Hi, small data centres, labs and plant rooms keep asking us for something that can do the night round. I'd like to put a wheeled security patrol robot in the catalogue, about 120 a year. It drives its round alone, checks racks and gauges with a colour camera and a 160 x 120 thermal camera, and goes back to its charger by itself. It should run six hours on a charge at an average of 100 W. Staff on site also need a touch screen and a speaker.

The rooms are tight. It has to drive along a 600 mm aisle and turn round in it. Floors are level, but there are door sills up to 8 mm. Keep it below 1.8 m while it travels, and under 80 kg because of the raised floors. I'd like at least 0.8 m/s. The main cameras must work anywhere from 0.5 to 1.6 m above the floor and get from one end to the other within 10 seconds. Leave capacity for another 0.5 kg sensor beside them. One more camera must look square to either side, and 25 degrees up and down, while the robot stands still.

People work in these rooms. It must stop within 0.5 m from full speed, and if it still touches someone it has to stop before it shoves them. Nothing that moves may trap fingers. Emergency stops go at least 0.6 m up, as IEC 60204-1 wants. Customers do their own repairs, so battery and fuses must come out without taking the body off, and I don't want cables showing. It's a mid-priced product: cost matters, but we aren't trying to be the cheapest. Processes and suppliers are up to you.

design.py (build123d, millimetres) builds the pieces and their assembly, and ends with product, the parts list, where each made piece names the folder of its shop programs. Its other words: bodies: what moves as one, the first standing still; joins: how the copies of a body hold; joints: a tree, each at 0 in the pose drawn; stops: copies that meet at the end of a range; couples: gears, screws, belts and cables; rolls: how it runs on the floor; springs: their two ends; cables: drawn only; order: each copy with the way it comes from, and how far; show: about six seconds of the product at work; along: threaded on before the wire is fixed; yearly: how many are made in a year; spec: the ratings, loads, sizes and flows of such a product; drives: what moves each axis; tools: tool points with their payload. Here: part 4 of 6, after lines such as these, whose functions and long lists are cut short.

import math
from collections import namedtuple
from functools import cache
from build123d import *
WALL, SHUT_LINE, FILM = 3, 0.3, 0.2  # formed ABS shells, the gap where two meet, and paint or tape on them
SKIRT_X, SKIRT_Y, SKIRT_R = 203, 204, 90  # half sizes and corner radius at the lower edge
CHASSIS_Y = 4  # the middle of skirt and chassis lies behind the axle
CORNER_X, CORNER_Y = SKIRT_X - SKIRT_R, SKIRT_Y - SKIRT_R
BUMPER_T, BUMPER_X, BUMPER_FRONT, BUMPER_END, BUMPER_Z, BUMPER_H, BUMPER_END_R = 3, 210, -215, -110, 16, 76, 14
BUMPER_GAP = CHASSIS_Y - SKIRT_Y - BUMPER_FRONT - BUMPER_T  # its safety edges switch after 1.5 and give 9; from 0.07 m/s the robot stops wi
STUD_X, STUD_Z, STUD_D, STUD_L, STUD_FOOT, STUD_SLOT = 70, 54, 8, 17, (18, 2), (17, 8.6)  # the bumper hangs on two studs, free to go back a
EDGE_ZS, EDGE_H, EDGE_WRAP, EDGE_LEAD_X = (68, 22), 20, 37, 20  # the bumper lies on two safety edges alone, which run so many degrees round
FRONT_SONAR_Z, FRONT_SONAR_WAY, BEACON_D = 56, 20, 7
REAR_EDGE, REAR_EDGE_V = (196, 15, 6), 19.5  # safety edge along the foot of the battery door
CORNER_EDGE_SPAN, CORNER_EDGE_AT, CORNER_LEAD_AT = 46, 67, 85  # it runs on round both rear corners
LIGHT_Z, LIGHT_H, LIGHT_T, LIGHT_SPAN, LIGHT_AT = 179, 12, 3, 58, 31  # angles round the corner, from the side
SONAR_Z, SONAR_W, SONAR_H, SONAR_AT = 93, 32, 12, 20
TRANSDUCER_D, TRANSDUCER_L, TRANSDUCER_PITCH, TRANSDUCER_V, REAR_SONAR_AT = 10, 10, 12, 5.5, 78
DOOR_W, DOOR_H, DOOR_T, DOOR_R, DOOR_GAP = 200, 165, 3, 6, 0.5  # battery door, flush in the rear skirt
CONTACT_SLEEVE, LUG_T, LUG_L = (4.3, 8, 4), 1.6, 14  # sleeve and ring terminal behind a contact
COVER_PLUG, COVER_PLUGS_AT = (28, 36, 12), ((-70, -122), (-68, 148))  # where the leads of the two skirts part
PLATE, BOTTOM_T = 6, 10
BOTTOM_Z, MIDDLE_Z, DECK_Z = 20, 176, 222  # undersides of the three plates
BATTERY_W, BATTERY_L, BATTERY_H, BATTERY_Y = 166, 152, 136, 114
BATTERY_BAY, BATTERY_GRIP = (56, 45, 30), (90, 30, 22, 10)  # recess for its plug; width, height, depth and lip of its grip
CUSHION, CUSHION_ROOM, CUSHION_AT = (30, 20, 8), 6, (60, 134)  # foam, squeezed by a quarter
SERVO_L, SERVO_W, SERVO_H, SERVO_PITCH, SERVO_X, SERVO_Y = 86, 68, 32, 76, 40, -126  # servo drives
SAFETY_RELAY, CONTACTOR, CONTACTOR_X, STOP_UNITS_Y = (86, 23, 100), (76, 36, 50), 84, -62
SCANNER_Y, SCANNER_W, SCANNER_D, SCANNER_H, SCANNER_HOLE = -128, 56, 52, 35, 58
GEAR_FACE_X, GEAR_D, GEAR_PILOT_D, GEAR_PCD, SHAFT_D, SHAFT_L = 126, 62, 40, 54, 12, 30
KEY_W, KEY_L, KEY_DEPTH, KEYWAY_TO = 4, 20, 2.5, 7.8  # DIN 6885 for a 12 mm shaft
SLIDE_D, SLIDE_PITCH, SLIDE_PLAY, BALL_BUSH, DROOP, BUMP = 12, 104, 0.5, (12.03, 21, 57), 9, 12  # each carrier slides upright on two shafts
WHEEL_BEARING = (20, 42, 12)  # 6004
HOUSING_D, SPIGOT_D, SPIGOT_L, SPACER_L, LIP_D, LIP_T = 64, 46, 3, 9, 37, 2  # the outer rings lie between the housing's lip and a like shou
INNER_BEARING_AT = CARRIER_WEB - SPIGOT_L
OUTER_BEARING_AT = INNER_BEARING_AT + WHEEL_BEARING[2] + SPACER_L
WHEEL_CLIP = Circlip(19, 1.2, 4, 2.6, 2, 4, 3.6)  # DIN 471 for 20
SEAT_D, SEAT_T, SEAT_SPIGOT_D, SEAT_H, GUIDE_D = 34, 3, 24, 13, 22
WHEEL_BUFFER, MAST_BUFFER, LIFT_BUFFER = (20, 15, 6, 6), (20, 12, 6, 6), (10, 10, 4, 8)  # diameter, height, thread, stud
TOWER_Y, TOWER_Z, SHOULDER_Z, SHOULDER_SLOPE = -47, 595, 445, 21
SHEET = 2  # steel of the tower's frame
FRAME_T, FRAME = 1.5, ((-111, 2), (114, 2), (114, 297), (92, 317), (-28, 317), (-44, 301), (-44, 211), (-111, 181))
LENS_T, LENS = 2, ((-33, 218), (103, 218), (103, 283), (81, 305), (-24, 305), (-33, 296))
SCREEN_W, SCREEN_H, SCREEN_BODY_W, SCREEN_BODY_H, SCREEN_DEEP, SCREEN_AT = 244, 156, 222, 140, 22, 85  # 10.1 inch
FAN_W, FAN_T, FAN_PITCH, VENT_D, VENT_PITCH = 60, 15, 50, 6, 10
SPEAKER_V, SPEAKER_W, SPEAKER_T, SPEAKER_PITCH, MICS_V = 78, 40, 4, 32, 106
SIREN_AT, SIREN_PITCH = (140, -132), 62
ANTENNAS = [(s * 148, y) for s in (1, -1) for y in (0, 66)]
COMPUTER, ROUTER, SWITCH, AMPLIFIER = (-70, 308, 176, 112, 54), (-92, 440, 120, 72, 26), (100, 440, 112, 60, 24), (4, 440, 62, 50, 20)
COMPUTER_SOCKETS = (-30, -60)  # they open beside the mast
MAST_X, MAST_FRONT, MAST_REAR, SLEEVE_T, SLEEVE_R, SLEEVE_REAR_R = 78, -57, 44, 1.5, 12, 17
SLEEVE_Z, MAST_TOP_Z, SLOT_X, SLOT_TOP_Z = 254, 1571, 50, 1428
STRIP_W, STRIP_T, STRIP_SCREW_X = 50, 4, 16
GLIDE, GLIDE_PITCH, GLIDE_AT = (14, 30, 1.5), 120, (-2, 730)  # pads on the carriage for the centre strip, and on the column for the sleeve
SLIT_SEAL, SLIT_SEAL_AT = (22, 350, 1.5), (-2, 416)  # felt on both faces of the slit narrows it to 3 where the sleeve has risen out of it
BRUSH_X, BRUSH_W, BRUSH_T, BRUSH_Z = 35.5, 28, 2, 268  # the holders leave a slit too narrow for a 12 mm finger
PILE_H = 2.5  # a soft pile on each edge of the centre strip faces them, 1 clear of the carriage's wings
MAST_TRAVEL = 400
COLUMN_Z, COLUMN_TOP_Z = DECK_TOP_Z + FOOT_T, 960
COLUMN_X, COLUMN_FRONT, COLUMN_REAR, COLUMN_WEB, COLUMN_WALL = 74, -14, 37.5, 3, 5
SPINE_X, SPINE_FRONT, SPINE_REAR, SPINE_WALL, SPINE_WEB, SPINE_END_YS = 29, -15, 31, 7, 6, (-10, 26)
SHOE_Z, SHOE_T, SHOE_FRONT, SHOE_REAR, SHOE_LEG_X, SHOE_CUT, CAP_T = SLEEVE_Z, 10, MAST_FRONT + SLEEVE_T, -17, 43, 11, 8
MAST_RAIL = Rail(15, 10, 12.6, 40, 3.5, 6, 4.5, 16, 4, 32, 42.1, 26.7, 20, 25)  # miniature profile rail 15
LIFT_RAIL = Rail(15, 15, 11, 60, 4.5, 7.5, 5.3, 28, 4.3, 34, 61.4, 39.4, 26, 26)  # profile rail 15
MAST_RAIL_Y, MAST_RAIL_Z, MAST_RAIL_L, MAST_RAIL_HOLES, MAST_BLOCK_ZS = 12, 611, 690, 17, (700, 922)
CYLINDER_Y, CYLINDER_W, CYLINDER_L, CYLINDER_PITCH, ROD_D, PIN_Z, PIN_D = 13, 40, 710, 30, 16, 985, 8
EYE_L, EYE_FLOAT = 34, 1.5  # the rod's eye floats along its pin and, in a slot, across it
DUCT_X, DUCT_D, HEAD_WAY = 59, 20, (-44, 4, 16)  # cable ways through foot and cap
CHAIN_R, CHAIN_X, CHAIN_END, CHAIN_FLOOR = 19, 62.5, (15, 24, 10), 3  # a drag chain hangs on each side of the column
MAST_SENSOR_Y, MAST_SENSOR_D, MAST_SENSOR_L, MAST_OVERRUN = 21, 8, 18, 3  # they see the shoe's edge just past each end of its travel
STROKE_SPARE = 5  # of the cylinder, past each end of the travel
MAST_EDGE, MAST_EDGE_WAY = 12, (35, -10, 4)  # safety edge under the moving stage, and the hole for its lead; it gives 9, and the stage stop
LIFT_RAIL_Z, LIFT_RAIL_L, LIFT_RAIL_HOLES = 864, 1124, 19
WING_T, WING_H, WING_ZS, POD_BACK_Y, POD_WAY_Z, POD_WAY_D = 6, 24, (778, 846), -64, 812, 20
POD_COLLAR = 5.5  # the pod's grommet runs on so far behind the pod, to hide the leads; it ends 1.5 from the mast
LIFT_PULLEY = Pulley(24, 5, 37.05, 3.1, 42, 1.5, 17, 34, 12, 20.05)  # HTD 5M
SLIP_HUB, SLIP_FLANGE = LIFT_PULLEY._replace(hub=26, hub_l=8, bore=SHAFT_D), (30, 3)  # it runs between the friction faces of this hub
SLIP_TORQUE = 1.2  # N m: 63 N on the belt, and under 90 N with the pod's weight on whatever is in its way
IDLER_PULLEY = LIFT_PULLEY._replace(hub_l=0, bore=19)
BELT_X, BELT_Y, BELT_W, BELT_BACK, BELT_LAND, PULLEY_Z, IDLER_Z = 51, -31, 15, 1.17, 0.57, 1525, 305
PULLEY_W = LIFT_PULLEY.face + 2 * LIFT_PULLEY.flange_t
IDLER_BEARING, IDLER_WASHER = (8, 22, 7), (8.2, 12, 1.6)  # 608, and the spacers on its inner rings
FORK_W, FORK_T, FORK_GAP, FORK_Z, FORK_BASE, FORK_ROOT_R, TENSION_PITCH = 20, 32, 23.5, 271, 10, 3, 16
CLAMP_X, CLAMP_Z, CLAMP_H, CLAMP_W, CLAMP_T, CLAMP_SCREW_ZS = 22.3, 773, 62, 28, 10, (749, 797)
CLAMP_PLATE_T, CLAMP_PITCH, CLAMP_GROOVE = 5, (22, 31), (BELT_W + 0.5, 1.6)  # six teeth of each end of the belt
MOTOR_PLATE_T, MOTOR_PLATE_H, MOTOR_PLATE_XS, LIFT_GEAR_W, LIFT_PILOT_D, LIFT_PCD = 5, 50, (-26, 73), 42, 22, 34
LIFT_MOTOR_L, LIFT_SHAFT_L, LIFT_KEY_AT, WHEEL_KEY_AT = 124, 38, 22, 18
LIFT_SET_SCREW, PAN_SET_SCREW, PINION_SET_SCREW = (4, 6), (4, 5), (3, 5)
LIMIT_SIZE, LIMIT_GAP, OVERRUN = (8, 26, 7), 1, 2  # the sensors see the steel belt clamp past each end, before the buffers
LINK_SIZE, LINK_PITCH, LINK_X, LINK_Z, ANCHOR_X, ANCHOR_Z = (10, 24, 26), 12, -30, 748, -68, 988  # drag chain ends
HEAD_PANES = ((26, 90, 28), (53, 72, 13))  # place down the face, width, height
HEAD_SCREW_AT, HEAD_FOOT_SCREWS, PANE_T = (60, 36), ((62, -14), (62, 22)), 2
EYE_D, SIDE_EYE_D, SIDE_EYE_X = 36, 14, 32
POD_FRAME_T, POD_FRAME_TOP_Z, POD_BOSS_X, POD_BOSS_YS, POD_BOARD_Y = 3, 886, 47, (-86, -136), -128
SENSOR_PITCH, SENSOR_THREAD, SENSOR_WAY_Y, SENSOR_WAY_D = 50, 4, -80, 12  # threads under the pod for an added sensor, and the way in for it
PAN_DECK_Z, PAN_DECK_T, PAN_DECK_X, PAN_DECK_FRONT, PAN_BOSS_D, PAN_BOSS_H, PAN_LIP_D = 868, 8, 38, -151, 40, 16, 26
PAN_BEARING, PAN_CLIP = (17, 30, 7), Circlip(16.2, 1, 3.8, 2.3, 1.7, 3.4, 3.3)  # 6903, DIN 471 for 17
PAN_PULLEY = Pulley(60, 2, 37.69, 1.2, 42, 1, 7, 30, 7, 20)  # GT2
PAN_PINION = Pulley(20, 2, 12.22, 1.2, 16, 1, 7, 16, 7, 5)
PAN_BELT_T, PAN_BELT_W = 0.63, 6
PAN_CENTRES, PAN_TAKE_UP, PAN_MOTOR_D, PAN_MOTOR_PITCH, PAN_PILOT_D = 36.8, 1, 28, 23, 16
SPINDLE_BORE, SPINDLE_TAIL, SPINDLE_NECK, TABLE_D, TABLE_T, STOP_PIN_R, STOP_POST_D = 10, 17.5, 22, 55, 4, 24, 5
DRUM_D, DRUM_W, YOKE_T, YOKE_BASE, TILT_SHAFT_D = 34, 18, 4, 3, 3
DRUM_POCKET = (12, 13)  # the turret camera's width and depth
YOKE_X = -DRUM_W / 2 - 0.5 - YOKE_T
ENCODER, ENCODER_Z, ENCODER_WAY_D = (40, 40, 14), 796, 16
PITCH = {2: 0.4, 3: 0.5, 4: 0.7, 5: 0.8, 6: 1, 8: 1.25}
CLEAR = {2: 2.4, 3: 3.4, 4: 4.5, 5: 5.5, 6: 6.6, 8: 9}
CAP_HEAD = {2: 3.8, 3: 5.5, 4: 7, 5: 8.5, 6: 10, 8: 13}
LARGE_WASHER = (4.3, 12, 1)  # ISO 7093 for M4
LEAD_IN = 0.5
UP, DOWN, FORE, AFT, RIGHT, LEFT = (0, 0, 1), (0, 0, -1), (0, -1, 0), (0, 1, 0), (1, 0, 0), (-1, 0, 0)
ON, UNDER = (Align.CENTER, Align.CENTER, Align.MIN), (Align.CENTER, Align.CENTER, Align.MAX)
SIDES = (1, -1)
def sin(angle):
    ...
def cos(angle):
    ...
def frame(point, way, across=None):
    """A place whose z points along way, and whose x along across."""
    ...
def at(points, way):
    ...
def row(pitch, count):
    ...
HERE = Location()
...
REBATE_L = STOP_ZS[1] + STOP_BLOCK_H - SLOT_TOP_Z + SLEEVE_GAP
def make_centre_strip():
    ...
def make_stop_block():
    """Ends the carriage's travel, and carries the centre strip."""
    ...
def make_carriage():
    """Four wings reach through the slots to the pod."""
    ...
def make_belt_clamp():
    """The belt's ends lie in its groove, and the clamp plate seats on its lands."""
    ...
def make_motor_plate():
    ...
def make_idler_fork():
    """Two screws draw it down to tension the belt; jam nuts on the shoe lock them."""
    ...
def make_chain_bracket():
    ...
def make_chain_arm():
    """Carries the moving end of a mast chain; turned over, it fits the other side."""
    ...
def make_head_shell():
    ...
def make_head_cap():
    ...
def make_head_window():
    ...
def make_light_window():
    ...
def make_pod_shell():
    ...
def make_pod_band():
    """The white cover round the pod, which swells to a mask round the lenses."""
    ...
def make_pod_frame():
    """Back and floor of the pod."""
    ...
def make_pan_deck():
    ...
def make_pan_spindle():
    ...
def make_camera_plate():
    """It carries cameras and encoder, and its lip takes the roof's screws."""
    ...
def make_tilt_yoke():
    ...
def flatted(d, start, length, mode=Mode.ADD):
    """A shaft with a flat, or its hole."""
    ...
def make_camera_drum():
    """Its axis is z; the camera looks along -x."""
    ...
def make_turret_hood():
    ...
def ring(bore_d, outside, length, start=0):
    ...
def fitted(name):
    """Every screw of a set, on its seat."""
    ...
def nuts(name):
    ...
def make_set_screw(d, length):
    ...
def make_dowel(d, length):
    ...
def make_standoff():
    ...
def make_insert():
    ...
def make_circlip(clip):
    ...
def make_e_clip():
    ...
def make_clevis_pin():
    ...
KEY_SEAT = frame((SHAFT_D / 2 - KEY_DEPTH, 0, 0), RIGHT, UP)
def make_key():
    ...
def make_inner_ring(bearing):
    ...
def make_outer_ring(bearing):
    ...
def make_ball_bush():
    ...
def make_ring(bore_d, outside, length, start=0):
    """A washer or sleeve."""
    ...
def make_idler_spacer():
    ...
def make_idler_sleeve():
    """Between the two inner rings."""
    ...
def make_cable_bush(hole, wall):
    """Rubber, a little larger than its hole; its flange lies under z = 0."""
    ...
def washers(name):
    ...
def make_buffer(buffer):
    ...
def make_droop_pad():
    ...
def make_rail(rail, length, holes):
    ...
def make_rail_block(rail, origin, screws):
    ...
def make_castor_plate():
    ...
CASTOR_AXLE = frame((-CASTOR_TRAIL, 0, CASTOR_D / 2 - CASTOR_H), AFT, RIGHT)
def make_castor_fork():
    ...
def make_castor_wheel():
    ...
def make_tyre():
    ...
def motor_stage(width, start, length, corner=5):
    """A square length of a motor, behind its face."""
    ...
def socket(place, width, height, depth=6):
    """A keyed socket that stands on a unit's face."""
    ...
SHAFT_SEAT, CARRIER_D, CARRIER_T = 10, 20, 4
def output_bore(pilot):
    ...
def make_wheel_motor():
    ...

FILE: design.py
@cache
def make_keyed_shaft(length, key_at):
    with BuildPart() as shaft:
        with Locations((0, 0, -SHAFT_SEAT - key_at)):
            Cylinder(SHAFT_D / 2 - 0.01, SHAFT_SEAT + length, align=ON)
        chamfer(shaft.edges().group_by(Axis.Z)[-1], LEAD_IN)
        with Locations((0, 0, -SHAFT_SEAT - key_at)):
            Cylinder(CARRIER_D / 2, CARRIER_T, align=ON)
        with BuildSketch(Plane(KEY_SEAT)):
            SlotOverall(KEY_L, KEY_W)
        extrude(amount=KEY_W, mode=Mode.SUBTRACT)
    return shaft.part


@cache
def make_lift_motor():
    """A right-angle gearbox, and under it motor, brake and encoder."""
    w, deep = LIFT_GEAR_W, 48
    with BuildPart() as motor:
        motor_stage(w, 0, deep, 3)
        Cylinder(LIFT_PILOT_D / 2 - 0.02, 2, align=ON)
        with BuildSketch(Plane.XZ.offset(w / 2 - 1)) as section:
            with Locations((0, -deep / 2)):
                RectangleRounded(w - 2, w - 2, 5)
        extrude(section.sketch, amount=LIFT_MOTOR_L + 1)
        socket(frame((0, -w / 2 - LIFT_MOTOR_L, -deep / 2), FORE), 14, 14)
        output_bore(2)
        tapped(LIFT_MOTOR, "Lift motor screw")
    return motor.part


@cache
def make_cylinder():
    """Motor, brake and encoder lie in line under the ball screw's barrel."""
    with BuildPart() as cylinder:
        with BuildSketch():
            RectangleRounded(CYLINDER_W, CYLINDER_W, 4)
        extrude(amount=CYLINDER_L)
        with Locations(*[(0, 0, z) for z in (40, 150, 200)]):  # the joints between its stages
            Box(CYLINDER_W + 1, CYLINDER_W + 1, 1.5, mode=Mode.SUBTRACT)
            Box(CYLINDER_W - 3, CYLINDER_W - 3, 1.5)
        bore(HERE, [Pos(0, 0, CYLINDER_L)], ROD_D + 0.06, MAST_TRAVEL + 60 + STROKE_SPARE)
        bore(HERE, [Rot(180, 0, 0)], 12, 8)  # socket
        tapped(CYLINDER, "Cylinder screw")
    return cylinder.part


@cache
def make_cylinder_rod():
    eye = PIN_Z - COLUMN_Z
    with BuildPart() as rod:
        with Locations((0, 0, CYLINDER_L - MAST_TRAVEL - 60)):
            Cylinder(ROD_D / 2, eye - CYLINDER_L + MAST_TRAVEL + 60, align=ON)
        with Locations(frame((0, 0, eye), RIGHT)):
            Cylinder(ROD_D / 2 + 2, EYE_L)
        with BuildSketch(Plane.YZ):
            with Locations((0, eye)):
                SlotCenterToCenter(2 * EYE_FLOAT, PIN_D)
        extrude(amount=EYE_L, both=True, mode=Mode.SUBTRACT)
    return rod.part


def set_screw_seat(pulley, length):
    """The outer end of a pulley's set screw."""
    return frame((0, -pulley.bore / 2 - length, pulley.hub_l / 2), FORE)


def toothed_rim(pulley):
    """Teeth and flanges, above the hub's length."""
    start = pulley.hub_l + pulley.flange_t
    with BuildPart() as rim:
        with BuildSketch(Plane.XY.offset(start)):
            Circle(pulley.over / 2)
            with PolarLocations(pulley.over / 2 - pulley.groove / 5, pulley.teeth):
                Circle(pulley.groove / 2, mode=Mode.SUBTRACT)
        extrude(amount=pulley.face)
        with Locations((0, 0, pulley.hub_l), (0, 0, start + pulley.face)):
            Cylinder(pulley.flange / 2, pulley.flange_t, align=ON)
    return rim.part


def pulley_length(pulley):
    return pulley.hub_l + pulley.face + 2 * pulley.flange_t


@cache
def make_pulley(pulley, set_screw=None):
    """Flanged, with its hub down."""
    rim, length = toothed_rim(pulley), pulley_length(pulley)
    with BuildPart() as wheel:
        add(rim)
        if set_screw:
            Cylinder(pulley.hub / 2, pulley.hub_l, align=ON)
            bore(HERE, [set_screw_seat(pulley, 0)], set_screw[0], 1, above=pulley.hub)
        else:
            bore(HERE, [Rot(180, 0, 0), Pos(0, 0, length)], IDLER_BEARING[1] - 0.01, IDLER_BEARING[2])
        bore(HERE, [Pos(0, 0, length)], pulley.bore, length)
    return wheel.part


@cache
def make_lift_pulley():
    rim, length = toothed_rim(LIFT_PULLEY), pulley_length(LIFT_PULLEY)
    with BuildPart() as wheel:
        add(rim)
        bore(HERE, [Pos(0, 0, length)], LIFT_PULLEY.bore, length)
        bore(HERE, [Pos(0, 0, length)], SLIP_FLANGE[0] + 0.2, SLIP_FLANGE[1])
    return wheel.part


@cache
def make_slip_hub():
    nut, plate, length, seat = SLIP_HUB, LIFT_PULLEY, pulley_length(LIFT_PULLEY), LIFT_PULLEY.bore - 0.05
    outside = [(nut.hub, 0), (nut.hub, nut.hub_l), (plate.hub, nut.hub_l + 1.5), (plate.hub, plate.hub_l), (seat, plate.hub_l)]
    outside += [(seat, length - SLIP_FLANGE[1]), (SLIP_FLANGE[0], length - SLIP_FLANGE[1]), (SLIP_FLANGE[0], length)]
    with BuildPart() as hub:
        add(turned([(SHAFT_D, 0), *outside, (SHAFT_D, length)]))
        bore(HERE, [set_screw_seat(SLIP_HUB, 0)], LIFT_SET_SCREW[0], 1, above=SLIP_HUB.hub)
        keyway(0, length)
    return hub.part


def loop(first, second, centres):
    """The outline round two circles, by their radii; the second lies along y."""
    lean = math.degrees(math.asin((first - second) / centres))
    with BuildSketch() as outline:
        Circle(first)
        with Locations((0, centres)):
            Circle(second)
        add(figure(both_halves([(first * cos(lean), first * sin(lean)), (second * cos(lean), centres + second * sin(lean))])))
    return outline.sketch


@cache
def make_belt(first, second, centres, thickness, width):
    a, b = first.over / 2 + 0.005, second.over / 2 + 0.005
    with BuildPart() as belt:
        extrude(loop(a + thickness, b + thickness, centres), amount=width / 2, both=True)
        extrude(loop(a, b, centres), amount=width / 2, both=True, mode=Mode.SUBTRACT)
    return belt.part


@cache
def make_clamp_plate():
    with BuildPart() as plate:
        Box(CLAMP_W, CLAMP_H, CLAMP_PLATE_T, align=ON)
        clear(CLAMP_PLATE, "Belt screw")
    return plate.part


@cache
def make_chain_link(origin, screws):
    with BuildPart() as link:
        Box(*LINK_SIZE, align=ON)
        with Locations((0, 0, LINK_SIZE[2] / 2 + 3)):
            Box(LINK_SIZE[0] - 2, LINK_SIZE[1], LINK_SIZE[2] - 10, mode=Mode.SUBTRACT)
        tapped(origin, screws)
    return link.part


@cache
def make_mast_edge():
    """Under the whole shoe and out to the sleeve's outer face: it is the first thing that the sinking stage touches."""
    with BuildPart() as edge:
        with BuildSketch() as outline:
            add(figure(both_halves([(MAST_X, MAST_FRONT), (MAST_X, SHOE_REAR), *SHOE_LEG])))
            fillet(outline.vertices().group_by(Axis.Y)[0], SLEEVE_R + SLEEVE_T)
        extrude(amount=-MAST_EDGE)
        bore(SHOE, MAST_BUFFERS, MAST_BUFFER[0] + 3, 0, above=SHOE_Z - COLUMN_Z)
        for screws in (SCREWS["Shoe screw"], SCREWS["Tension screw"]):
            bore(SHOE, screws.seats, CAP_HEAD[screws.d] + 2.5, 0, above=MAST_EDGE)
    return edge.part


@cache
def make_mast_chain_end():
    with BuildPart() as end:
        Box(*CHAIN_END, align=ON)
        with Locations((0, 0, CHAIN_FLOOR)):
            Box(CHAIN_END[0] - 4, *CHAIN_END[1:], align=ON, mode=Mode.SUBTRACT)
        tapped(CHAIN_ENDS[0], "Fixed end screw")
    return end.part


@cache
def make_mast_sensor():
    """Its face is flush with the column's inside; a nut locks it."""
    with BuildPart() as sensor:
        add(ring(0, MAST_SENSOR_D, MAST_SENSOR_L, -COLUMN_WALL))
        with BuildSketch():
            RegularPolygon(13 / 2, 6, major_radius=False)
        extrude(amount=4)
    return sensor.part


@cache
def make_brush_strip():
    with BuildPart() as strip:
        Box(BRUSH_W, BRUSH_T, SLOT_TOP_Z + 10 - BRUSH_Z, align=ON)
    return strip.part


@cache
def make_pile_seal():
    with BuildPart() as seal:
        Box(PILE_H, STRIP_T, STRIP_L - REBATE_L, align=ON)
    return seal.part


PAN_SHAFT_L = PAN_DECK_T + 17


@cache
def make_pan_motor():
    with BuildPart() as motor:
        add(turned([(0, 2), (PAN_PILOT_D - 0.03, 2), (PAN_PILOT_D - 0.03, 0), (PAN_MOTOR_D, 0), (PAN_MOTOR_D, -28), (0, -28)]))
        motor_stage(PAN_MOTOR_D, 28, 32, 3)
        add(ring(0, 22, 10, -70))  # encoder
        socket(frame((0, 0, -70), DOWN), 12, 6, 4)
        bore(HERE, [Pos(0, 0, 2)], PAN_PINION.bore + 0.05, SHAFT_SEAT + 2)
        tapped(PAN_MOTOR, "Pan motor screw")
    return motor.part


@cache
def make_pan_shaft():
    return ring(0, PAN_PINION.bore - 0.01, PAN_SHAFT_L + SHAFT_SEAT, -SHAFT_SEAT)


@cache
def make_tilt_motor():
    """A worm gearbox, and under it motor and encoder."""
    with BuildPart() as motor:
        with Locations((0, 6, 0)):
            Box(12, 19, 10, align=(Align.CENTER, Align.MAX, Align.MAX))
        with BuildSketch(Plane.XZ.offset(13)) as section:
            with Locations((0, -5)):
                RectangleRounded(12, 10, 3)
        extrude(section.sketch, amount=20)
        bore(HERE, [HERE], TILT_SHAFT_D + 0.05, 4)
        tapped(TILT_MOTOR, "Tilt motor screw")
    return motor.part


@cache
def make_tilt_shaft():
    with BuildPart() as shaft:
        add(ring(0, TILT_SHAFT_D, 5, -4))
        flatted(TILT_SHAFT_D, 1, -YOKE_X - 1)
    return shaft.part


# ---- Bought: supply, controls and sensors
BATTERY_PLUG = frame((0, BATTERY_L / 2 - BATTERY_BAY[1], BATTERY_H - BATTERY_BAY[2] / 2), AFT, LEFT)


@cache
def make_battery():
    """Plug and grip are on the door's side."""
    width, height, depth, lip = BATTERY_GRIP
    with BuildPart() as battery:
        Box(BATTERY_W, BATTERY_L, BATTERY_H, align=ON)
        fillet(battery.edges(), 5)
        with Locations((0, BATTERY_L / 2, BATTERY_H)):
            Box(*BATTERY_BAY, align=(Align.CENTER, Align.MAX, Align.MAX), mode=Mode.SUBTRACT)
        socket(BATTERY_PLUG, 36, 16, 8)
        window(HERE, frame((0, BATTERY_L / 2, BATTERY_H / 3), AFT, RIGHT), width, height, 8, depth)
        window(HERE, frame((0, (BATTERY_L - depth - 4) / 2, BATTERY_H / 3 + lip), AFT, RIGHT), width, height, 8, (depth - 4) / 2)  # fingers hook behind its lip
    return battery.part


@cache
def make_cover_plug():
    with BuildPart() as plug:
        Box(*COVER_PLUG, align=ON)
        for s in SIDES:
            socket(frame((0, s * COVER_PLUG[1] / 2, COVER_PLUG[2] / 2), (0, s, 0), RIGHT), COVER_PLUG[0] - 4, COVER_PLUG[2] - 2, 4)
    return plug.part


@cache
def make_lug():
    """The wire leaves along x."""
    with BuildPart() as lug:
        with BuildSketch():
            Circle(4)
            Rectangle(LUG_L / 2 + 1, 4.2, align=(Align.MIN, Align.CENTER))
            Circle(CONTACT_SLEEVE[0] / 2, mode=Mode.SUBTRACT)
        extrude(amount=LUG_T)
        add(frame((LUG_L / 2, 0, 2.2), RIGHT) * ring(2.6, 4.2, LUG_L / 2))
    return lug.part


@cache
def make_cased_unit(length, width, height, hole, rows=(0,), sockets=None):
    """A box on a flange, with cooling ribs."""
    with BuildPart() as unit:
        with BuildSketch():
            RectangleRounded(length, width, 3)
            with Locations(*[(s * (length - 10) / 2, v) for s in SIDES for v in rows]):
                Circle(CLEAR[hole] / 2, mode=Mode.SUBTRACT)
        extrude(amount=2)
        Box(length - 20, width, height - 6, align=ON)
        with Locations(*[(u, width / 4, height - 6) for u in row(8, (length - 24) // 8)]):
            Box(2, width / 2, 6, align=ON)
        for u in sockets or row((length - 20) / 2, 2):
            socket(Pos(u, -width / 4, height - 6), 16, 10)
    return unit.part


@cache
def make_scanner():
    with BuildPart() as scanner:
        with BuildSketch():
            RectangleRounded(SCANNER_W, SCANNER_W, 8)
        extrude(amount=14)
        Cylinder(SCANNER_D / 2, SCANNER_H, align=ON)
        fillet(scanner.edges().group_by(Axis.Z)[-1], 3)
        socket(frame((0, SCANNER_W / 2, 7), AFT, RIGHT), 14, 9)
        tapped(SCANNER, "Scanner screw")
    return scanner.part


@cache
def make_obstacle_camera():
    with BuildPart() as camera:
        extrude(Plane.XZ * Pos(0, -12.5) * plan(45, -12.5, 12.5, 8, 8), amount=12.5, both=True)
        bore(HERE, at([(x, -12.5, -12.5) for x in (-25, 0, 25)], FORE), 10, 1)
        socket(frame((0, 12.5, -12.5), AFT, RIGHT), 12, 8)
        tapped(EYE_CAMERA, "Obstacle camera screw")
    return camera.part


@cache
def make_safety_edge(z):
    """A hollow strip along the skirt's front and into both corners, on which the bumper floats."""
    front, face = CHASSIS_Y - CORNER_Y, SKIRT_R + BUMPER_GAP
    section = Rot(0, 0, -90) * (Plane.XZ * figure([(skirt_r(z), z), (face, z), (face, z + EDGE_H), (skirt_r(z + EDGE_H), z + EDGE_H)]))
    with BuildPart() as corner:
        revolve(section, Axis.Z, EDGE_WRAP)
    with BuildPart() as edge:
        extrude(Pos(0, front) * section, amount=CORNER_X, both=True)
        add(Pos(CORNER_X, front) * corner.part)
        mirror(about=Plane.YZ)
    return edge.part


@cache
def make_front_sonar():
    """Its flange sticks on the bumper's inside."""
    d, flange = TRANSDUCER_D, TRANSDUCER_D + 6
    return turned([(0, 0), (d, 0), (d, -BUMPER_T), (flange, -BUMPER_T), (flange, -BUMPER_T - 2), (d, -BUMPER_T - 2), (d, -TRANSDUCER_L), (0, -TRANSDUCER_L)])


@cache
def make_beacon(wall):
    return turned([(0, 0), (BEACON_D, 0), (BEACON_D, -wall), (10, -wall), (10, -wall - 2), (0, -wall - 2)])


@cache
def make_corner_strip(z, height, thickness, span):
    """A light, bezel or safety edge that follows the skirt's corner."""
    low, high = skirt_r(z) + FILM, skirt_r(z + height) + FILM
    section = figure([(low, 0), (low + thickness, 1), (high + thickness, height - 1), (high, height)])
    with BuildPart() as strip:
        revolve(Rot(0, 0, -span / 2) * (Plane.XZ * section), Axis.Z, span)
    return strip.part


@cache
def make_corner_light():
    strip = make_corner_strip(LIGHT_Z, LIGHT_H, LIGHT_T, LIGHT_SPAN + 10)
    with BuildPart() as light:
        add(strip)
        with BuildSketch(Plane.YZ):
            with Locations((0, LIGHT_H / 2)):
                SlotOverall(2 * (skirt_r(LIGHT_Z) + LIGHT_T) * sin(LIGHT_SPAN / 2), LIGHT_H - 1)
        extrude(amount=2 * SKIRT_R, mode=Mode.INTERSECT)
    return light.part


@cache
def make_sonar():
    """A half-moon bezel on the skirt, with a sender and a receiver that reach through it."""
    bezel = make_corner_strip(SONAR_Z, SONAR_H + 2, LIGHT_T, LIGHT_SPAN)
    with BuildPart() as sonar:
        add(bezel)
        with BuildSketch(Plane.YZ):
            Ellipse(SONAR_W / 2, SONAR_H)
        extrude(amount=2 * SKIRT_R, mode=Mode.INTERSECT)
        with Locations(*[p * Pos(0, 0, 1) for p in TRANSDUCERS]):
            Cylinder(TRANSDUCER_D / 2, TRANSDUCER_L + 1, align=UNDER)
        bore(HERE, [p * Pos(0, 0, 2) for p in TRANSDUCERS], TRANSDUCER_D - 2, 0, above=LIGHT_T)
    return sonar.part


@cache
def make_screen():
    with BuildPart() as screen:
        with BuildSketch():
            RectangleRounded(SCREEN_W, SCREEN_H, 6)
        extrude(amount=5)
        window(HERE, Pos(0, 0, 5), 217, 136, 1, 0.6)
        with BuildSketch():
            RectangleRounded(SCREEN_BODY_W, SCREEN_BODY_H, 4)
        extrude(amount=-SCREEN_DEEP)
        socket(frame((60, 0, -SCREEN_DEEP), DOWN), 18, 8, 4)
        tapped(SCREEN, "Screen screw")
    return screen.part


PANEL_STEM = [(0, -14), (22, -14), (22, 0), (30, 0), (30, 7)]


@cache
def make_stop_button():
    return turned([*PANEL_STEM, (22, 7), (22, 13), (40, 13), (40, 19), (34, 23), (0, 25)])


@cache
def make_switch_knob(length, width, height):
    with BuildPart() as switch:
        add(turned([*PANEL_STEM, (0, 7)]))
        with BuildSketch():
            SlotOverall(length, width, rotation=90)
        extrude(amount=height)
    return switch.part


@cache
def make_key_switch():
    with BuildPart() as switch:
        add(turned([*PANEL_STEM, (20, 7), (20, 15), (18, 16), (0, 16)]))
        window(HERE, Pos(0, 0, 16), 2, 8, 0.5, 12)
    return switch.part


@cache
def make_reset_button():
    return turned([*PANEL_STEM, (23, 7), (23, 9), (0, 9)])


@cache
def make_stop_contact_block():
    """A short block, for thin housings."""
    return turned([(22, -WALL), (30, -WALL), (30, -WALL - 17), (0, -WALL - 17), (0, -WALL - 12), (22, -WALL - 12)])


@cache
def make_isolator():
    with BuildPart() as body:
        add(ring(22, 30, 12, -WALL - 12))
        add(ring(0, 46, 24, -WALL - 36))
        with Locations(*[frame((s * 11, -15, -WALL - 24), FORE) for s in SIDES]):  # terminal studs
            Cylinder(3, 18, align=ON)
    return body.part


@cache
def make_contact_block():
    with BuildPart() as block:
        add(ring(22, 30, 12, -WALL - 12))
        with Locations((0, 0, -WALL - 12)):
            Box(30, 34, 22, align=UNDER)
    return block.part


@cache
def make_fan():
    with BuildPart() as fan:
        with BuildSketch():
            RectangleRounded(FAN_W, FAN_W, 4)
            Circle(FAN_W / 2 - 1.5, mode=Mode.SUBTRACT)
        extrude(amount=FAN_T)
        add(ring(0, 24, FAN_T - 1, 1))
        with Locations(*[Rot(0, 0, turn) * Pos(11, 0, FAN_T / 2) * Rot(40, 0, 0) for turn in range(0, 360, 60)]):
            Box(15, 13, 1, align=(Align.MIN, Align.CENTER, Align.CENTER))
        with Locations((0, 0, FAN_T)):
            Box(FAN_W - 1, 3, 1.5, align=UNDER)
            Box(3, FAN_W - 1, 1.5, align=UNDER)
        clear(FAN, "Fan screw")
    return fan.part


@cache
def make_speaker():
    with BuildPart() as speaker:
        with BuildSketch():
            RectangleRounded(SPEAKER_W, SPEAKER_W, 4)
        extrude(amount=SPEAKER_T)
        add(turned([(0, SPEAKER_T), (37, SPEAKER_T), (30, 10), (30, 18), (0, 18)]))
        add(turned([(0, 0), (34, 0), (12, 6), (0, 4)]), mode=Mode.SUBTRACT)  # cone
        clear(SPEAKER, "Speaker screw")
    return speaker.part


@cache
def make_siren():
    with BuildPart() as siren:
        with BuildSketch():
            SlotOverall(SIREN_PITCH + 12, 20)
            with Locations(*[(s * SIREN_PITCH / 2, 0) for s in SIDES]):
                Circle(CLEAR[4] / 2, mode=Mode.SUBTRACT)
        extrude(amount=2)
        add(turned([(0, 0), (44, 0), (44, 32), (38, 32), (14, 16), (0, 16)]))
    return siren.part


@cache
def make_pad(length, width, height):
    """A small unit or strip that sticks on."""
    with BuildPart() as pad:
        with BuildSketch():
            RectangleRounded(length, width, 2)
        extrude(amount=height)
    return pad.part


@cache
def make_limit_switch():
    with BuildPart() as switch:
        Box(*LIMIT_SIZE, align=ON)
        clear(LIMITS[0], "Limit switch screw")
    return switch.part


@cache
def make_head_camera():
    middle = HEAD_SCREW_AT[1] - HEAD_PANES[0][0]
    with BuildPart() as camera:
        with Locations((0, middle)):
            Box(100, 26, 12, align=ON)
        Box(2 * HEAD_SCREW_AT[0] + 8, 9, 7, align=ON)
        bore(HERE, at([(x, middle, 0) for x in (-28, 0, 28)], DOWN), 11, 1)
        tapped(HEAD_CAMERA, "Head camera screw")
    return camera.part


@cache
def make_pod_camera(number, width, height, lens_d, depth):
    with BuildPart() as camera:
        Box(width, height, 12, align=ON)
        add(turned([(0, 0), (lens_d, 0), (lens_d, depth), (lens_d - 3, depth), (lens_d - 4, depth - 1), (0, depth - 1)]))
        tapped(CAMERAS[number], "Camera screw")
    return camera.part


@cache
def make_eye_glass(d):
    return ring(0, d, PANE_T, -PANE_T)


@cache
def make_video_encoder():
    with BuildPart() as encoder:
        add(make_pad(*ENCODER))
        socket(frame((0, -ENCODER[1] / 2, ENCODER[2] / 2), FORE), 8, 8, 3)
        bore(HERE, [Rot(180, 0, 0)], 14, 6)
    return encoder.part


@cache
def make_turret_camera():
    with BuildPart() as camera:
        Box(DRUM_POCKET[0], DRUM_POCKET[0], 7, align=ON)
        Cylinder(4, DRUM_POCKET[1] - 0.5, align=ON)
    return camera.part


if __name__ == "__main__":
    assembly = Compound(children=[
        BOTTOM * make_bottom_plate(),  # Bottom plate-1
        *[p * make_castor_bridge() for p in BRIDGES],  # Castor bridge
        *[p * make_castor_plate() for p in CASTORS],  # Castor plate
        *[p * make_castor_fork() for p in CASTORS],  # Castor fork
        *[p * CASTOR_AXLE * make_castor_wheel() for p in CASTORS],  # Castor wheel

        *[p * make_post() for p in POSTS],  # Post
        MIDDLE * make_middle_plate(),  # Middle plate-1
        *[p * make_riser() for p in RISERS],  # Riser
        DECK * make_deck(),  # Deck-1
        *[p * make_cable_bush(DUCT_D, PLATE) for p in DUCTS],  # Deck grommet
        WAIST * make_waist_tray(),  # Waist tray-1
        BATTERY * make_battery(),  # Battery-1
        BATTERY_CHOCK * make_battery_chock(),  # Battery chock-1
        BATTERY_KEEPER * make_battery_keeper(),  # Battery keeper-1
        *[p * make_pad(*CUSHION) for p in CUSHIONS],  # Battery cushion
        *[p * make_cased_unit(SERVO_L, SERVO_W, SERVO_H, 4) for p in SERVOS],  # Servo drive
        RELAY * make_cased_unit(*SAFETY_RELAY, 4),  # Safety relay-1
        *[p * make_cased_unit(*CONTACTOR, 4) for p in CONTACTORS],  # Contactor
        *[p * make_cover_plug() for p in COVER_PLUGS],  # Cover plug
        SCANNER * make_scanner(),  # Laser scanner-1
        EYE_CAMERA * make_obstacle_camera(),  # Obstacle camera-1

        *[p * make_dowel(SLIDE_D, MIDDLE_Z + PLATE - BOTTOM_Z) for p in SLIDES],  # Guide shaft
        *[p * make_wheel_carrier() for p in CARRIERS],  # Wheel carrier
        *[p * make_ball_bush() for p in BALL_BUSHES],  # Ball bush
        *[p * make_wheel_motor() for p in AXLES],  # Wheel motor
        *[p * Pos(0, 0, WHEEL_KEY_AT) * make_keyed_shaft(SHAFT_L, WHEEL_KEY_AT) for p in AXLES],  # Wheel motor shaft
        *[p * KEY_SEAT * make_key() for p in KEYS],  # Key
        *[p * make_bearing_housing() for p in AXLES],  # Bearing housing
        *[p * make_outer_ring(WHEEL_BEARING) for p in WHEEL_BEARINGS],  # Wheel bearing outer
        *[p * make_inner_ring(WHEEL_BEARING) for p in WHEEL_BEARINGS],  # Wheel bearing inner
        *[p * Pos(0, 0, OUTER_BEARING_AT - SPACER_L) * make_bearing_spacer() for p in AXLES],  # Bearing spacer
        *[p * make_axle() for p in AXLES],  # Axle
        *[p * Pos(0, 0, INNER_BEARING_AT - WHEEL_CLIP.t) * make_circlip(WHEEL_CLIP) for p in AXLES],  # Axle circlip
        *[p * make_wheel_centre() for p in WHEELS],  # Wheel centre
        *[p * make_tyre() for p in WHEELS],  # Tyre
        *[p * make_spring_seat() for p in SEATS],  # Spring seat
        *[p * make_spring_guide() for p in GUIDES],  # Spring guide
        *[p * Pos(0, 0, SEAT_T) * make_wheel_spring() for p in SEATS],  # Wheel spring
        *[p * make_buffer(WHEEL_BUFFER) for p in WHEEL_BUFFERS],  # Wheel buffer
        *[p * make_droop_pad() for p in DROOP_PADS],  # Droop pad

        SKIRT * make_skirt(),  # Skirt-1
        SKIRT * make_rear_skirt(),  # Rear skirt-1
        SKIRT * make_visor(),  # Visor-1
        TOP_COVER * make_top_cover(),  # Top cover-1
        REAR_TOP_COVER * make_rear_top_cover(),  # Rear top cover-1
        BUMPER * make_bumper(),  # Bumper-1
        *[p * make_bumper_stud() for p in STUDS],  # Bumper stud
        *[p * Pos(0, 0, STUD_L) * make_ring(*LARGE_WASHER) for p in STUDS],  # Bumper washer
        make_safety_edge(EDGE_ZS[0]),  # Safety edge-1
        make_safety_edge(EDGE_ZS[1]),  # Lower safety edge-1
        FRONT_SONAR * make_front_sonar(),  # Front sonar-1
        BEACON * make_beacon(DOOR_T),  # Dock receiver-1
        *[p * make_corner_light() for p in FRONT_LIGHTS],  # Front light
        *[p * make_corner_light() for p in REAR_LIGHTS],  # Rear light
        *[p * make_sonar() for p in SONARS],  # Sonar
        DOOR * make_battery_door(),  # Battery door-1
        *[p * make_nut_strip() for p in NUT_STRIPS],  # Nut strip
        *[p * make_charging_contact() for p in CONTACTS],  # Charging contact
        *[p * make_ring(*CONTACT_SLEEVE, -CONTACT_SLEEVE[2]) for p in CONTACTS],  # Contact sleeve
        *[p * make_lug() for p in LUGS],  # Contact lug
        REAR_EDGE_SEAT * make_pad(*REAR_EDGE),  # Rear safety edge-1
        *[p * make_corner_strip(CORNER_EDGE_Z, *REAR_EDGE[1:], CORNER_EDGE_SPAN) for p in CORNER_EDGES],  # Corner safety edge

        BODY * make_right_front_body(),  # Right front body-1
        BODY * make_left_front_body(),  # Left front body-1
        BODY * make_right_rear_body(),  # Right rear body-1
        BODY * make_left_rear_body(),  # Left rear body-1
        *[p * make_seam_strap() for p in STRAPS],  # Seam strap
        SERVICE_DOOR * make_service_door(),  # Service door-1
        GRILLE * make_grille(),  # Grille-1
        TOWER_PANEL * make_right_tower_panel(),  # Right tower panel-1
        TOWER_PANEL * make_left_tower_panel(),  # Left tower panel-1
        FLANKS[0] * make_right_cheek(),  # Right cheek-1
        FLANKS[1] * make_left_cheek(),  # Left cheek-1
        RECESS_WALLS[0] * make_right_shoulder_bracket(),  # Right shoulder bracket-1
        RECESS_WALLS[1] * make_left_shoulder_bracket(),  # Left shoulder bracket-1
        *[on_flank(s, FRAME_T, 0) * make_side_frame() for s in SIDES],  # Side frame
        FLANKS[0] * Pos(0, 0, FRAME_T) * make_right_hatch(),  # Right hatch-1
        FLANKS[1] * Pos(0, 0, FRAME_T) * make_left_hatch(),  # Left hatch-1
        *[on_flank(s, LENS_T, FRAME_T) * make_lamp_lens() for s in SIDES],  # Lamp lens
        *[p * make_lamp_board() for p in LAMP_PCBS],  # Lamp board
        TRAY * make_tray(),  # Tray-1
        POWER_PCB * make_power_board(),  # Power board-1
        MOTION_PCB * make_motion_board(),  # Motion board-1
        *[p * make_standoff() for p in LAMP_STANDOFFS + POD_STANDOFFS + TRAY_STANDOFFS],  # Standoff
        on_tray(COMPUTER) * make_cased_unit(*COMPUTER[2:], 3, (30, -30), COMPUTER_SOCKETS),  # Computer-1
        on_tray(ROUTER) * make_cased_unit(*ROUTER[2:], 3),  # Router-1
        on_tray(SWITCH) * make_cased_unit(*SWITCH[2:], 3),  # Network hub-1
        on_tray(AMPLIFIER) * make_cased_unit(*AMPLIFIER[2:], 3),  # Amplifier-1
        SCREEN * make_screen(),  # Screen-1
        *[p * make_stop_button() for p in STOP_BUTTONS],  # Stop button
        *[p * make_stop_contact_block() for p in STOP_BUTTONS],  # Stop contact block
        MAIN_SWITCH * make_switch_knob(29, 10, 24),  # Main switch-1
        MAIN_SWITCH * make_isolator(),  # Isolator-1
        RESET_BUTTON * make_reset_button(),  # Reset button-1
        RELEASE_SWITCH * make_key_switch(),  # Brake release switch-1
        *[p * make_contact_block() for p in (RESET_BUTTON, RELEASE_SWITCH)],  # Contact block
        FAN * make_fan(),  # Fan-1
        SIREN * make_siren(),  # Siren-1
        *[frame((x, y, TOWER_Z - WALL), DOWN, AFT) * make_pad(50, 24, 2) for x, y in ANTENNAS],  # Antenna
        COWL * make_cowl(),  # Cowl-1
        SPEAKER * make_speaker(),  # Speaker-1
        MICS * make_pad(72, 12, 5),  # Microphone array-1
        *[p * make_insert() for p in COWL_INSERTS + HEAD_INSERTS + POD_INSERTS],  # Insert

        FOOT * make_mast_foot(),  # Mast foot-1
        *[p * make_dowel(6, 16) for p in DOWELS],  # Foot dowel
        COLUMN * make_column(),  # Column-1
        *[p * make_buffer(MAST_BUFFER) for p in MAST_BUFFERS],  # Mast buffer
        *[p * make_mast_sensor() for p in MAST_SENSORS],  # Mast sensor
        *[p * make_mast_chain_end() for p in CHAIN_ENDS],  # Mast chain end
        *[p * make_chain_arm() for p in CHAIN_ARMS],  # Chain arm
        CYLINDER * make_cylinder(),  # Mast cylinder-1
        CYLINDER * make_cylinder_rod(),  # Mast cylinder rod-1
        ROD_PIN * make_clevis_pin(),  # Rod pin-1
        ROD_PIN * Pos(0, 0, 2 * SPINE_X) * make_e_clip(),  # Rod pin clip-1
        SPINE * make_spine(),  # Spine-1
        *[p * make_rail(MAST_RAIL, MAST_RAIL_L, MAST_RAIL_HOLES) for p in MAST_RAILS],  # Mast rail
        *[p * make_rail_block(MAST_RAIL, MAST_BLOCKS[0], "Mast block screw") for p in MAST_BLOCKS],  # Mast block
        *[p * make_block_shim() for p in SHIMS],  # Block shim
        SHOE * make_mast_shoe(),  # Mast shoe-1
        SHOE * make_mast_edge(),  # Mast safety edge-1
        MAST_CAP * make_mast_cap(),  # Mast cap-1
        SLEEVE * make_right_mast_sleeve(),  # Right mast sleeve-1
        SLEEVE * make_left_mast_sleeve(),  # Left mast sleeve-1
        SLEEVE * make_mast_back(),  # Mast back-1
        STRIP * make_centre_strip(),  # Centre strip-1
        *[STRIP * Pos(s * (STRIP_W + PILE_H) / 2, 0) * make_pile_seal() for s in SIDES],  # Pile seal
        *[p * make_brush_strip() for p in BRUSHES],  # Brush strip
        *[p * make_pad(*SLIT_SEAL) for p in SLIT_SEALS],  # Slit seal
        RAIL * make_rail(LIFT_RAIL, LIFT_RAIL_L, LIFT_RAIL_HOLES),  # Lift rail-1
        *[p * make_rail_block(LIFT_RAIL, LIFT_BLOCKS[0], "Carriage screw") for p in LIFT_BLOCKS],  # Lift block
        *[p * make_stop_block() for p in STOP_BLOCKS],  # Stop block
        *[p * make_buffer(LIFT_BUFFER) for p in LIFT_BUFFERS],  # Lift buffer
        *[p * make_limit_switch() for p in LIMITS],  # Limit sensor
        CARRIAGE * make_carriage(),  # Carriage-1
        *[p * make_pad(*GLIDE) for p in GLIDES],  # Glide pad
        CLAMP * make_belt_clamp(),  # Belt clamp-1
        CLAMP_PLATE * make_clamp_plate(),  # Clamp plate-1
        LIFT_MOTOR * make_motor_plate(),  # Motor plate-1
        LIFT_MOTOR * make_lift_motor(),  # Lift motor-1
        KEYS[2] * make_keyed_shaft(LIFT_SHAFT_L, LIFT_KEY_AT),  # Lift motor shaft-1
        PULLEY * make_lift_pulley(),  # Lift pulley-1
        PULLEY * make_slip_hub(),  # Slip hub-1
        PULLEY * set_screw_seat(SLIP_HUB, LIFT_SET_SCREW[1]) * make_set_screw(*LIFT_SET_SCREW),  # Lift set screw-1
        FORK * make_idler_fork(),  # Idler fork-1
        IDLER * Pos(0, 0, -FORK_T / 2) * make_dowel(IDLER_BEARING[0], FORK_T),  # Idler pin-1
        IDLER * Pos(0, 0, -PULLEY_W / 2) * make_pulley(IDLER_PULLEY),  # Idler pulley-1
        *[p * make_outer_ring(IDLER_BEARING) for p in IDLER_BEARINGS],  # Idler bearing outer
        *[p * make_inner_ring(IDLER_BEARING) for p in IDLER_BEARINGS],  # Idler bearing inner
        *[p * make_idler_spacer() for p in IDLER_WASHERS],  # Idler spacer
        IDLER * make_idler_sleeve(),  # Idler sleeve-1
        IDLER * make_belt(IDLER_PULLEY, LIFT_PULLEY, PULLEY_Z - IDLER_Z, BELT_BACK + BELT_LAND, BELT_W),  # Lift belt-1
        CHAIN_BRACKET * make_chain_bracket(),  # Chain bracket-1
        CHAIN_LINKS[0] * make_chain_link(CHAIN_LINKS[0], "Chain link screw"),  # Chain end-1
        CHAIN_LINKS[1] * make_chain_link(CHAIN_LINKS[0], "Chain link screw"),  # Chain end-2

        HEAD * make_head_shell(),  # Head shell-1
        HEAD * make_head_cap(),  # Head cap-1
        HEAD_FACE * Pos(0, HEAD_PANES[0][0], -PANE_T) * make_head_window(),  # Head window-1
        HEAD_FACE * Pos(0, HEAD_PANES[1][0], -PANE_T) * make_light_window(),  # Light window-1
        HEAD_CAMERA * make_head_camera(),  # Head camera-1
        HEAD_LIGHT * make_pad(78, 14, 8),  # Head light-1

        POD * make_pod_frame(),  # Pod frame-1
        POD_WAY * make_cable_bush(POD_WAY_D, POD_FRAME_T + POD_COLLAR),  # Pod grommet-1
        SENSOR_WAY * make_cable_bush(SENSOR_WAY_D, POD_FRAME_T),  # Sensor grommet-1
        VIDEO_ENCODER * Pos(0, 0, -SHEET) * make_cable_bush(ENCODER_WAY_D, SHEET),  # Encoder grommet-1
        POD * make_pod_shell(),  # Pod shell-1
        POD * make_pod_band(),  # Pod band-1
        POD_FACE * make_eye_glass(EYE_D),  # Camera glass-1
        POD_FACE * Pos(SIDE_EYE_X, 0) * make_eye_glass(SIDE_EYE_D),  # Thermal window-1
        POD_FACE * Pos(-SIDE_EYE_X, 0) * make_eye_glass(SIDE_EYE_D),  # Lamp glass-1
        POD_PCB * make_pod_board(),  # Pod board-1
        CAMERA_PLATE * make_camera_plate(),  # Camera plate-1
        CAMERAS[0] * make_pod_camera(0, 36, 36, 28, 32),  # Main camera-1
        CAMERAS[1] * make_pod_camera(1, 18, 22, 11, 28),  # Thermal camera-1
        CAMERAS[2] * make_pod_camera(2, 18, 22, 11, 28),  # Fill lamp-1
        VIDEO_ENCODER * make_video_encoder(),  # Video encoder-1
        PAN * make_pan_deck(),  # Pan deck-1
        *[p * make_outer_ring(PAN_BEARING) for p in PAN_BEARINGS],  # Pan bearing outer
        *[p * make_inner_ring(PAN_BEARING) for p in PAN_BEARINGS],  # Pan bearing inner
        PAN * make_pan_spindle(),  # Pan spindle-1
        PAN_BEARINGS[0] * Pos(0, 0, -PAN_CLIP.t) * make_circlip(PAN_CLIP),  # Pan circlip-1
        PAN_MOTOR * make_pan_motor(),  # Pan motor-1
        PAN_MOTOR * make_pan_shaft(),  # Pan motor shaft-1
        PAN_WHEELS[0] * make_pulley(PAN_PULLEY, PAN_SET_SCREW),  # Pan pulley-1
        PAN_WHEELS[0] * set_screw_seat(PAN_PULLEY, PAN_SET_SCREW[1]) * make_set_screw(*PAN_SET_SCREW),  # Pan set screw-1
        PAN_WHEELS[1] * make_pulley(PAN_PINION, PINION_SET_SCREW),  # Pan pinion-1
        PAN_WHEELS[1] * set_screw_seat(PAN_PINION, PINION_SET_SCREW[1]) * make_set_screw(*PINION_SET_SCREW),  # Pinion set screw-1
        PAN_BELT * make_belt(PAN_PULLEY, PAN_PINION, PAN_CENTRES, PAN_BELT_T, PAN_BELT_W),  # Pan belt-1
        STOP_POST * make_dowel(STOP_POST_D, 28),  # Pan stop post-1
        STOP_PIN * make_dowel(3, 8),  # Pan stop pin-1
        TABLE * make_tilt_yoke(),  # Tilt yoke-1
        TILT_MOTOR * make_tilt_motor(),  # Tilt motor-1
        TILT_MOTOR * make_tilt_shaft(),  # Tilt motor shaft-1
        TILT_MOTOR * make_camera_drum(),  # Camera drum-1
        TURRET_CAMERA * make_turret_camera(),  # Turret camera-1
        HOOD * make_turret_hood(),  # Turret hood-1

        *fitted("Bridge screw"),  # Bridge screw
        *fitted("Castor screw"),  # Castor screw
        *fitted("Post screw"),  # Post screw
        *fitted("Middle plate screw"),  # Middle plate screw
        *fitted("Riser screw"),  # Riser screw
        *fitted("Deck screw"),  # Deck screw
        *fitted("Hub screw"),  # Hub screw
        *fitted("Wheel screw"),  # Wheel screw
        *fitted("Seat screw"),  # Seat screw
        *fitted("Guide screw"),  # Guide screw
        *fitted("Chock screw"),  # Chock screw
        *fitted("Keeper screw"),  # Keeper screw
        *fitted("Stop unit screw"),  # Stop unit screw
        *fitted("Wheel drive screw"),  # Wheel drive screw
        *fitted("Scanner screw"),  # Scanner screw
        *fitted("Obstacle camera screw"),  # Obstacle camera screw
        *fitted("Skirt screw"),  # Skirt screw
        *fitted("Rear skirt screw"),  # Rear skirt screw
        *fitted("Bumper screw"),  # Bumper screw
        *fitted("Door screw"),  # Door screw
        *fitted("Nut strip screw"),  # Nut strip screw
        *fitted("Contact screw"),  # Contact screw
        *fitted("Terminal screw"),  # Terminal screw
        *fitted("Waist screw"),  # Waist screw
        *fitted("Foot screw"),  # Foot screw
        *fitted("Column screw"),  # Column screw
        *fitted("Cylinder screw"),  # Cylinder screw
        *fitted("Mast rail screw"),  # Mast rail screw
        *fitted("Mast block screw"),  # Mast block screw
        *fitted("Lift rail screw"),  # Lift rail screw
        *fitted("Shoe screw"),  # Shoe screw
        *fitted("Mast cap screw"),  # Mast cap screw
        *fitted("Stop block screw"),  # Stop block screw
        *fitted("Strip screw"),  # Strip screw
        *fitted("Sleeve front screw"),  # Sleeve front screw
        *fitted("Sleeve screw"),  # Sleeve screw
        *fitted("Sleeve foot screw"),  # Sleeve foot screw
        *fitted("Back screw"),  # Back screw
        *fitted("Carriage screw"),  # Carriage screw
        *fitted("Clamp screw"),  # Clamp screw
        *fitted("Belt screw"),  # Belt screw
        *fitted("Motor plate screw"),  # Motor plate screw
        *fitted("Lift motor screw"),  # Lift motor screw
        *fitted("Tension screw"),  # Tension screw
        *fitted("Limit switch screw"),  # Limit switch screw
        *fitted("Fixed end screw"),  # Fixed end screw
        *fitted("Moving end screw"),  # Moving end screw
        *fitted("Chain arm screw"),  # Chain arm screw
        *fitted("Chain bracket screw"),  # Chain bracket screw
        *fitted("Chain link screw"),  # Chain link screw
        *fitted("Chain anchor screw"),  # Chain anchor screw
        *fitted("Head screw"),  # Head screw
        *fitted("Head camera screw"),  # Head camera screw
        *fitted("Head cap screw"),  # Head cap screw
        *fitted("Pod screw"),  # Pod screw
        *fitted("Pan deck screw"),  # Pan deck screw
        *fitted("Pan motor screw"),  # Pan motor screw
        *fitted("Camera plate screw"),  # Camera plate screw
        *fitted("Camera screw"),  # Camera screw
        *fitted("Pod shell screw"),  # Pod shell screw
        *fitted("Roof screw"),  # Roof screw
        *fitted("Yoke screw"),  # Yoke screw
        *fitted("Tilt motor screw"),  # Tilt motor screw
        *fitted("Hood screw"),  # Hood screw
        *fitted("Cheek screw"),  # Cheek screw
        *fitted("Shoulder bracket screw"),  # Shoulder bracket screw
        *fitted("Recess screw"),  # Recess screw
        *fitted("Tower screw"),  # Tower screw
        *fitted("Hatch screw"),  # Hatch screw
        *fitted("Lens screw"),  # Lens screw
        *fitted("Tray screw"),  # Tray screw
        *fitted("Controller screw"),  # Controller screw
        *fitted("Unit screw"),  # Unit screw
        *fitted("Tray board screw"),  # Tray board screw
        *fitted("Lamp board screw"),  # Lamp board screw
        *fitted("Pod board screw"),  # Pod board screw
        *fitted("Screen screw"),  # Screen screw
        *fitted("Cowl screw"),  # Cowl screw

        *fitted("Speaker screw"),  # Speaker screw
        *fitted("Fan screw"),  # Fan screw
        *fitted("Siren screw"),  # Siren screw
        *washers("Wheel drive screw"),  # Wheel drive lock washer
        *washers("Cheek screw"),  # Cheek lock washer
        *washers("Shoulder bracket screw"),  # Shoulder bracket lock washer
        *washers("Foot screw"),  # Foot lock washer
        *washers("Terminal screw"),  # Terminal lock washer
        *nuts("Castor screw"),  # Castor nut
        *nuts("Tension screw"),  # Tension nut
        *nuts("Back screw"),  # Back nut
        *nuts("Recess screw"),  # Recess nut
        *nuts("Tower screw"),  # Tower nut
        *nuts("Hatch screw"),  # Hatch nut
        *nuts("Lens screw"),  # Lens nut
        *nuts("Tray screw"),  # Tray nut
        *nuts("Controller screw"),  # Controller nut
        *nuts("Unit screw"),  # Unit nut
        *nuts("Roof screw"),  # Roof nut
        *nuts("Speaker screw"),  # Speaker nut
        *nuts("Fan screw"),  # Fan nut
    ])


# ---- The product
WHITE, GREY, BLACK = "#d9d3d1 paint", "#5c5c60 paint", "#1c1c1e paint"
ALU, ALU_SHEET, ALU_PROFILE, STEEL, GALVANISED = "aluminium 6061-T6", "aluminium 5052-H32", "aluminium 6063-T6", "mild steel S235", "galvanised steel DX51D"
MADE = {
    ("ABS", WHITE): "Skirt, Rear skirt, Bumper, Battery door, Right front body, Left front body, Right rear body, Left rear body, Service door, Right hatch, Left hatch",
    ("ABS", "#5c5c60 plastic"): "Waist tray, Side frame, Grille",
    ("ABS", "#35434a plastic"): "Top cover, Rear top cover",
    ("ABS", "white plastic"): "Bumper stud, Seam strap",
    ("acrylic", "#35434a plastic"): "Visor",
    ("acrylic", "#e4e2ff plastic"): "Lamp lens",
    ("acrylic", "#4a4642 plastic"): "Head window, Light window",
    ("PA12", WHITE): "Cowl, Head shell, Head cap, Pod band",
    ("PA12", GREY): "Pod shell",
    ("PA12", BLACK): "Turret hood",
    ("PA12", "black plastic"): "Tilt yoke, Camera drum",
    (STEEL, "zinc steel"): "Bottom plate, Castor bridge, Middle plate, Deck, Nut strip, Battery keeper, Belt clamp",
    (GALVANISED, "zinc steel"): "Right cheek, Left cheek, Right shoulder bracket, Left shoulder bracket, Tray, Chain bracket, Chain arm",
    ("steel C45", "blackened steel"): "Axle",
    ("stainless steel 304", "steel"): "Block shim",
    ("spring steel", "blackened steel"): "Wheel spring",
    ("copper", "nickel"): "Charging contact",
    (ALU, "aluminium"): "Post, Riser, Battery chock, Wheel carrier, Bearing housing, Bearing spacer, Wheel centre, Spring seat, Spring guide, Mast foot, Mast cap, Pan deck, Pan spindle",
    (ALU, "black anodised aluminium"): "Mast shoe, Stop block, Carriage, Motor plate, Idler fork",
    (ALU_PROFILE, "black anodised aluminium"): "Column, Spine",
    (ALU_PROFILE, GREY): "Centre strip",
    (ALU_SHEET, GREY): "Right mast sleeve, Left mast sleeve, Mast back, Pod frame",
    (ALU_SHEET, WHITE): "Right tower panel, Left tower panel",
    (ALU_SHEET, "aluminium"): "Camera plate",
    ("FR4", "green"): "Power board, Motion board, Lamp board, Pod board",
}


def thread(d, place, length, male=False, pitch=None):
    """A thread that runs down from a place."""
    ends = [[round(v, 3) for v in (place * Pos(0, 0, z)).position] for z in (0, -length)]
    return {"male": male, "d": d, "pitch": pitch or PITCH[d], "from": ends[0], "to": ends[1]}


def threads(origin, name, count=None, first=0):
    """The tapped holes of a bought unit, for its share of a set of screws."""
    screws = SCREWS[name]
    return [thread(screws.d, origin.inverse() * p, screws.length - screws.grip + 1) for p in mouths(screws)[first:][:count]]


def unit(name, grams, material="ABS", finish="black plastic", tapped=None, **more):
    return {"bought": name, "grams": grams, "material": material, "finish": finish, **({"threads": tapped} if tapped else {}), **more}


def metal(name, grams, tapped=None, finish="steel"):
    return unit(name, grams, "steel", finish, tapped)


def alloy(name, grams, tapped=None, finish="black anodised aluminium"):
    return unit(name, grams, "aluminium", finish, tapped)


def pulley_unit(name, grams, pulley, screw):
    wall = (pulley.hub - pulley.bore) / 2
    return alloy(name, grams, [thread(screw[0], set_screw_seat(pulley, wall), wall)], "aluminium")


def buffer_unit(buffer, grams):
    return unit(f"rubber stop buffer {buffer[0]} x {buffer[1]}, stud M{buffer[2]}", grams, "rubber", "black rubber", [thread(buffer[2], HERE, buffer[3], True)])


CASTOR = "swivel castor with a plate 54 x 54 and a rubber wheel 63 x 20, 83 high, offset 14, 45 kg"
WHEEL_MOTOR = "brushless servo gear motor 24 V 100 W, planetary 20:1, 4 N m, with 0.1 N m spring brake and 1000-line encoder"
LIFT_GEAR_MOTOR = "brushless servo gear motor 24 V 100 W, right-angle 10:1, 2.8 N m, with spring brake and encoder"
SLIP_PULLEY = f"timing pulley HTD 5M, 24 teeth, 15 mm belt, on a friction torque limiter set to {SLIP_TORQUE} N m, bore 12 with keyway"
MAST_CYLINDER = "electric cylinder 24 V 100 W, ball screw 12 x 5, stroke 410 with end cushions, 350 N, with spring brake and absolute encoder"
PAN_STEPPER = "geared stepper motor 28 mm, 12 V 0.6 A, planetary 5:1, 0.25 N m, with magnetic encoder"
TILT_GEAR_MOTOR = "micro worm gear motor 12 V 1 W, 0.15 N m, self-locking, with magnetic encoder"
MAST_GUIDE, LIFT_GUIDE = "profile rail and carriage miniature 15, standard, 690 long, 4.61 kN", "profile rail and carriage 15, standard, 1124 long, 11.4 kN"
STEM_THREAD = [thread(22, Pos(0, 0, -1), 13, True, 1.5)]
NUT_THREAD = [thread(22, Pos(0, 0, -WALL), 12, False, 1.5)]
BOUGHT = {
    "Castor plate": metal(CASTOR, 76, finish="zinc steel"),
    "Castor fork": metal(CASTOR, 100, finish="zinc steel"),
    "Castor wheel": unit(CASTOR, 54, "rubber", "grey rubber"),
    "Wheel motor": alloy(WHEEL_MOTOR, 1750, threads(AXLES[0], "Hub screw", 4)),
    "Wheel motor shaft": metal(WHEEL_MOTOR, 35),
    "Key": metal("parallel key DIN6885 A 4 x 4 x 20, steel C45", 2.4),
    "Wheel bearing outer": {"bought": "BEARING 6004"},
    "Wheel bearing inner": {"bought": "BEARING 6004"},
    "Axle circlip": metal("shaft circlip DIN 471 20 x 1.2, groove 19 x 1.3", 1.3, finish="blackened steel"),
    "Tyre": unit("tyre ring for bonding, 150 x 32, bore 130, polyurethane 80 Shore A", 165, "rubber", "grey rubber"),
    "Guide shaft": unit("hardened and ground shaft 12 h6, 162 long, with chamfers", 143, "hardened shaft steel", "ground steel"),
    "Ball bush": unit("linear ball bush 12 x 21 x 57, long, 657 N", 80, "bearing steel", "ground steel"),
    "Wheel buffer": buffer_unit(WHEEL_BUFFER, 11),
    "Droop pad": {"bought": "FOOT 10x3"},
    "Battery": unit("LiFePO4 battery pack 25.6 V 30 Ah, with protection, thermistor, and a BMS that counts its charge and reports on CAN", 7000, finish="#27384d plastic"),
    "Battery cushion": unit("self-adhesive EPDM foam pad 30 x 20 x 8, faced with PTFE", 0.7, "foam", "black rubber"),
    "Servo drive": alloy("servo drive 24 V, 8 A, 20 A peak, CANopen, with two-channel safe torque off, inputs for encoder, two limits and brake release, and brake output", 210),
    "Safety relay": unit("configurable safety relay 24 V 3 W, five two-channel inputs, two pairs of safe outputs, four signal outputs, monitored reset and feedback loop", 190, "PA6", "#e0b81c plastic"),
    "Contactor": unit("DC contactor 48 V 50 A, coil 24 V 2 W with suppressor, with mirror contact", 160, "PA6"),
    "Cover plug": unit("inline plug and socket, 16 poles, 5 A, keyed and latched, in a self-adhesive clip", 14, "PA6"),
    "Laser scanner": unit("laser scanner 270 degrees, 20 m, 12 V 3 W, Ethernet", 150, tapped=threads(SCANNER, "Scanner screw")),
    "Obstacle camera": alloy("stereo depth camera 90 x 25 x 25, USB 5 V 2 W", 72, threads(EYE_CAMERA, "Obstacle camera screw")),
    "Safety edge": unit("safety edge 20 x 15, 350 long, switches at 0.1 N/mm, gives 9, 24 V, two channels, normally closed", 70, "rubber", "black rubber"),
    "Lower safety edge": unit("safety edge 20 x 13, 350 long, switches at 0.1 N/mm, gives 9, 24 V, two channels, normally closed", 62, "rubber", "black rubber"),
    "Rear safety edge": unit("safety edge 15 x 6, 196 long, gives 4, 24 V, two channels, normally closed", 18, "rubber", "#d9d3d1 plastic"),
    "Corner safety edge": unit("safety edge 15 x 6, 75 long, gives 4, 24 V, two channels, normally closed", 7, "rubber", "#d9d3d1 plastic"),
    "Bumper washer": metal("large or penny washer ISO7093 M4, 12 x 1, zinc steel", 0.8, finish="zinc steel"),
    "Contact sleeve": unit("brass spacer sleeve 4.3 x 8 x 4", 1.2, "brass", "nickel"),
    "Contact lug": unit("bare ring terminal 2.5 mm2, M4", 1.2, "copper, tinned", "tin"),
    "Front sonar": unit("ultrasonic range sensor with one closed 10 mm transducer, 5 V 0.1 W, 2 m, 70 degrees", 2, finish="#8a8280 plastic"),
    "Dock receiver": unit("infrared receiver 7 mm, 5 V, for docking", 1),
    "Front light": unit("flexible LED strip in a PVC diffuser, blue, 12 V 1 W", 4, "PVC", "#4db4ff plastic"),
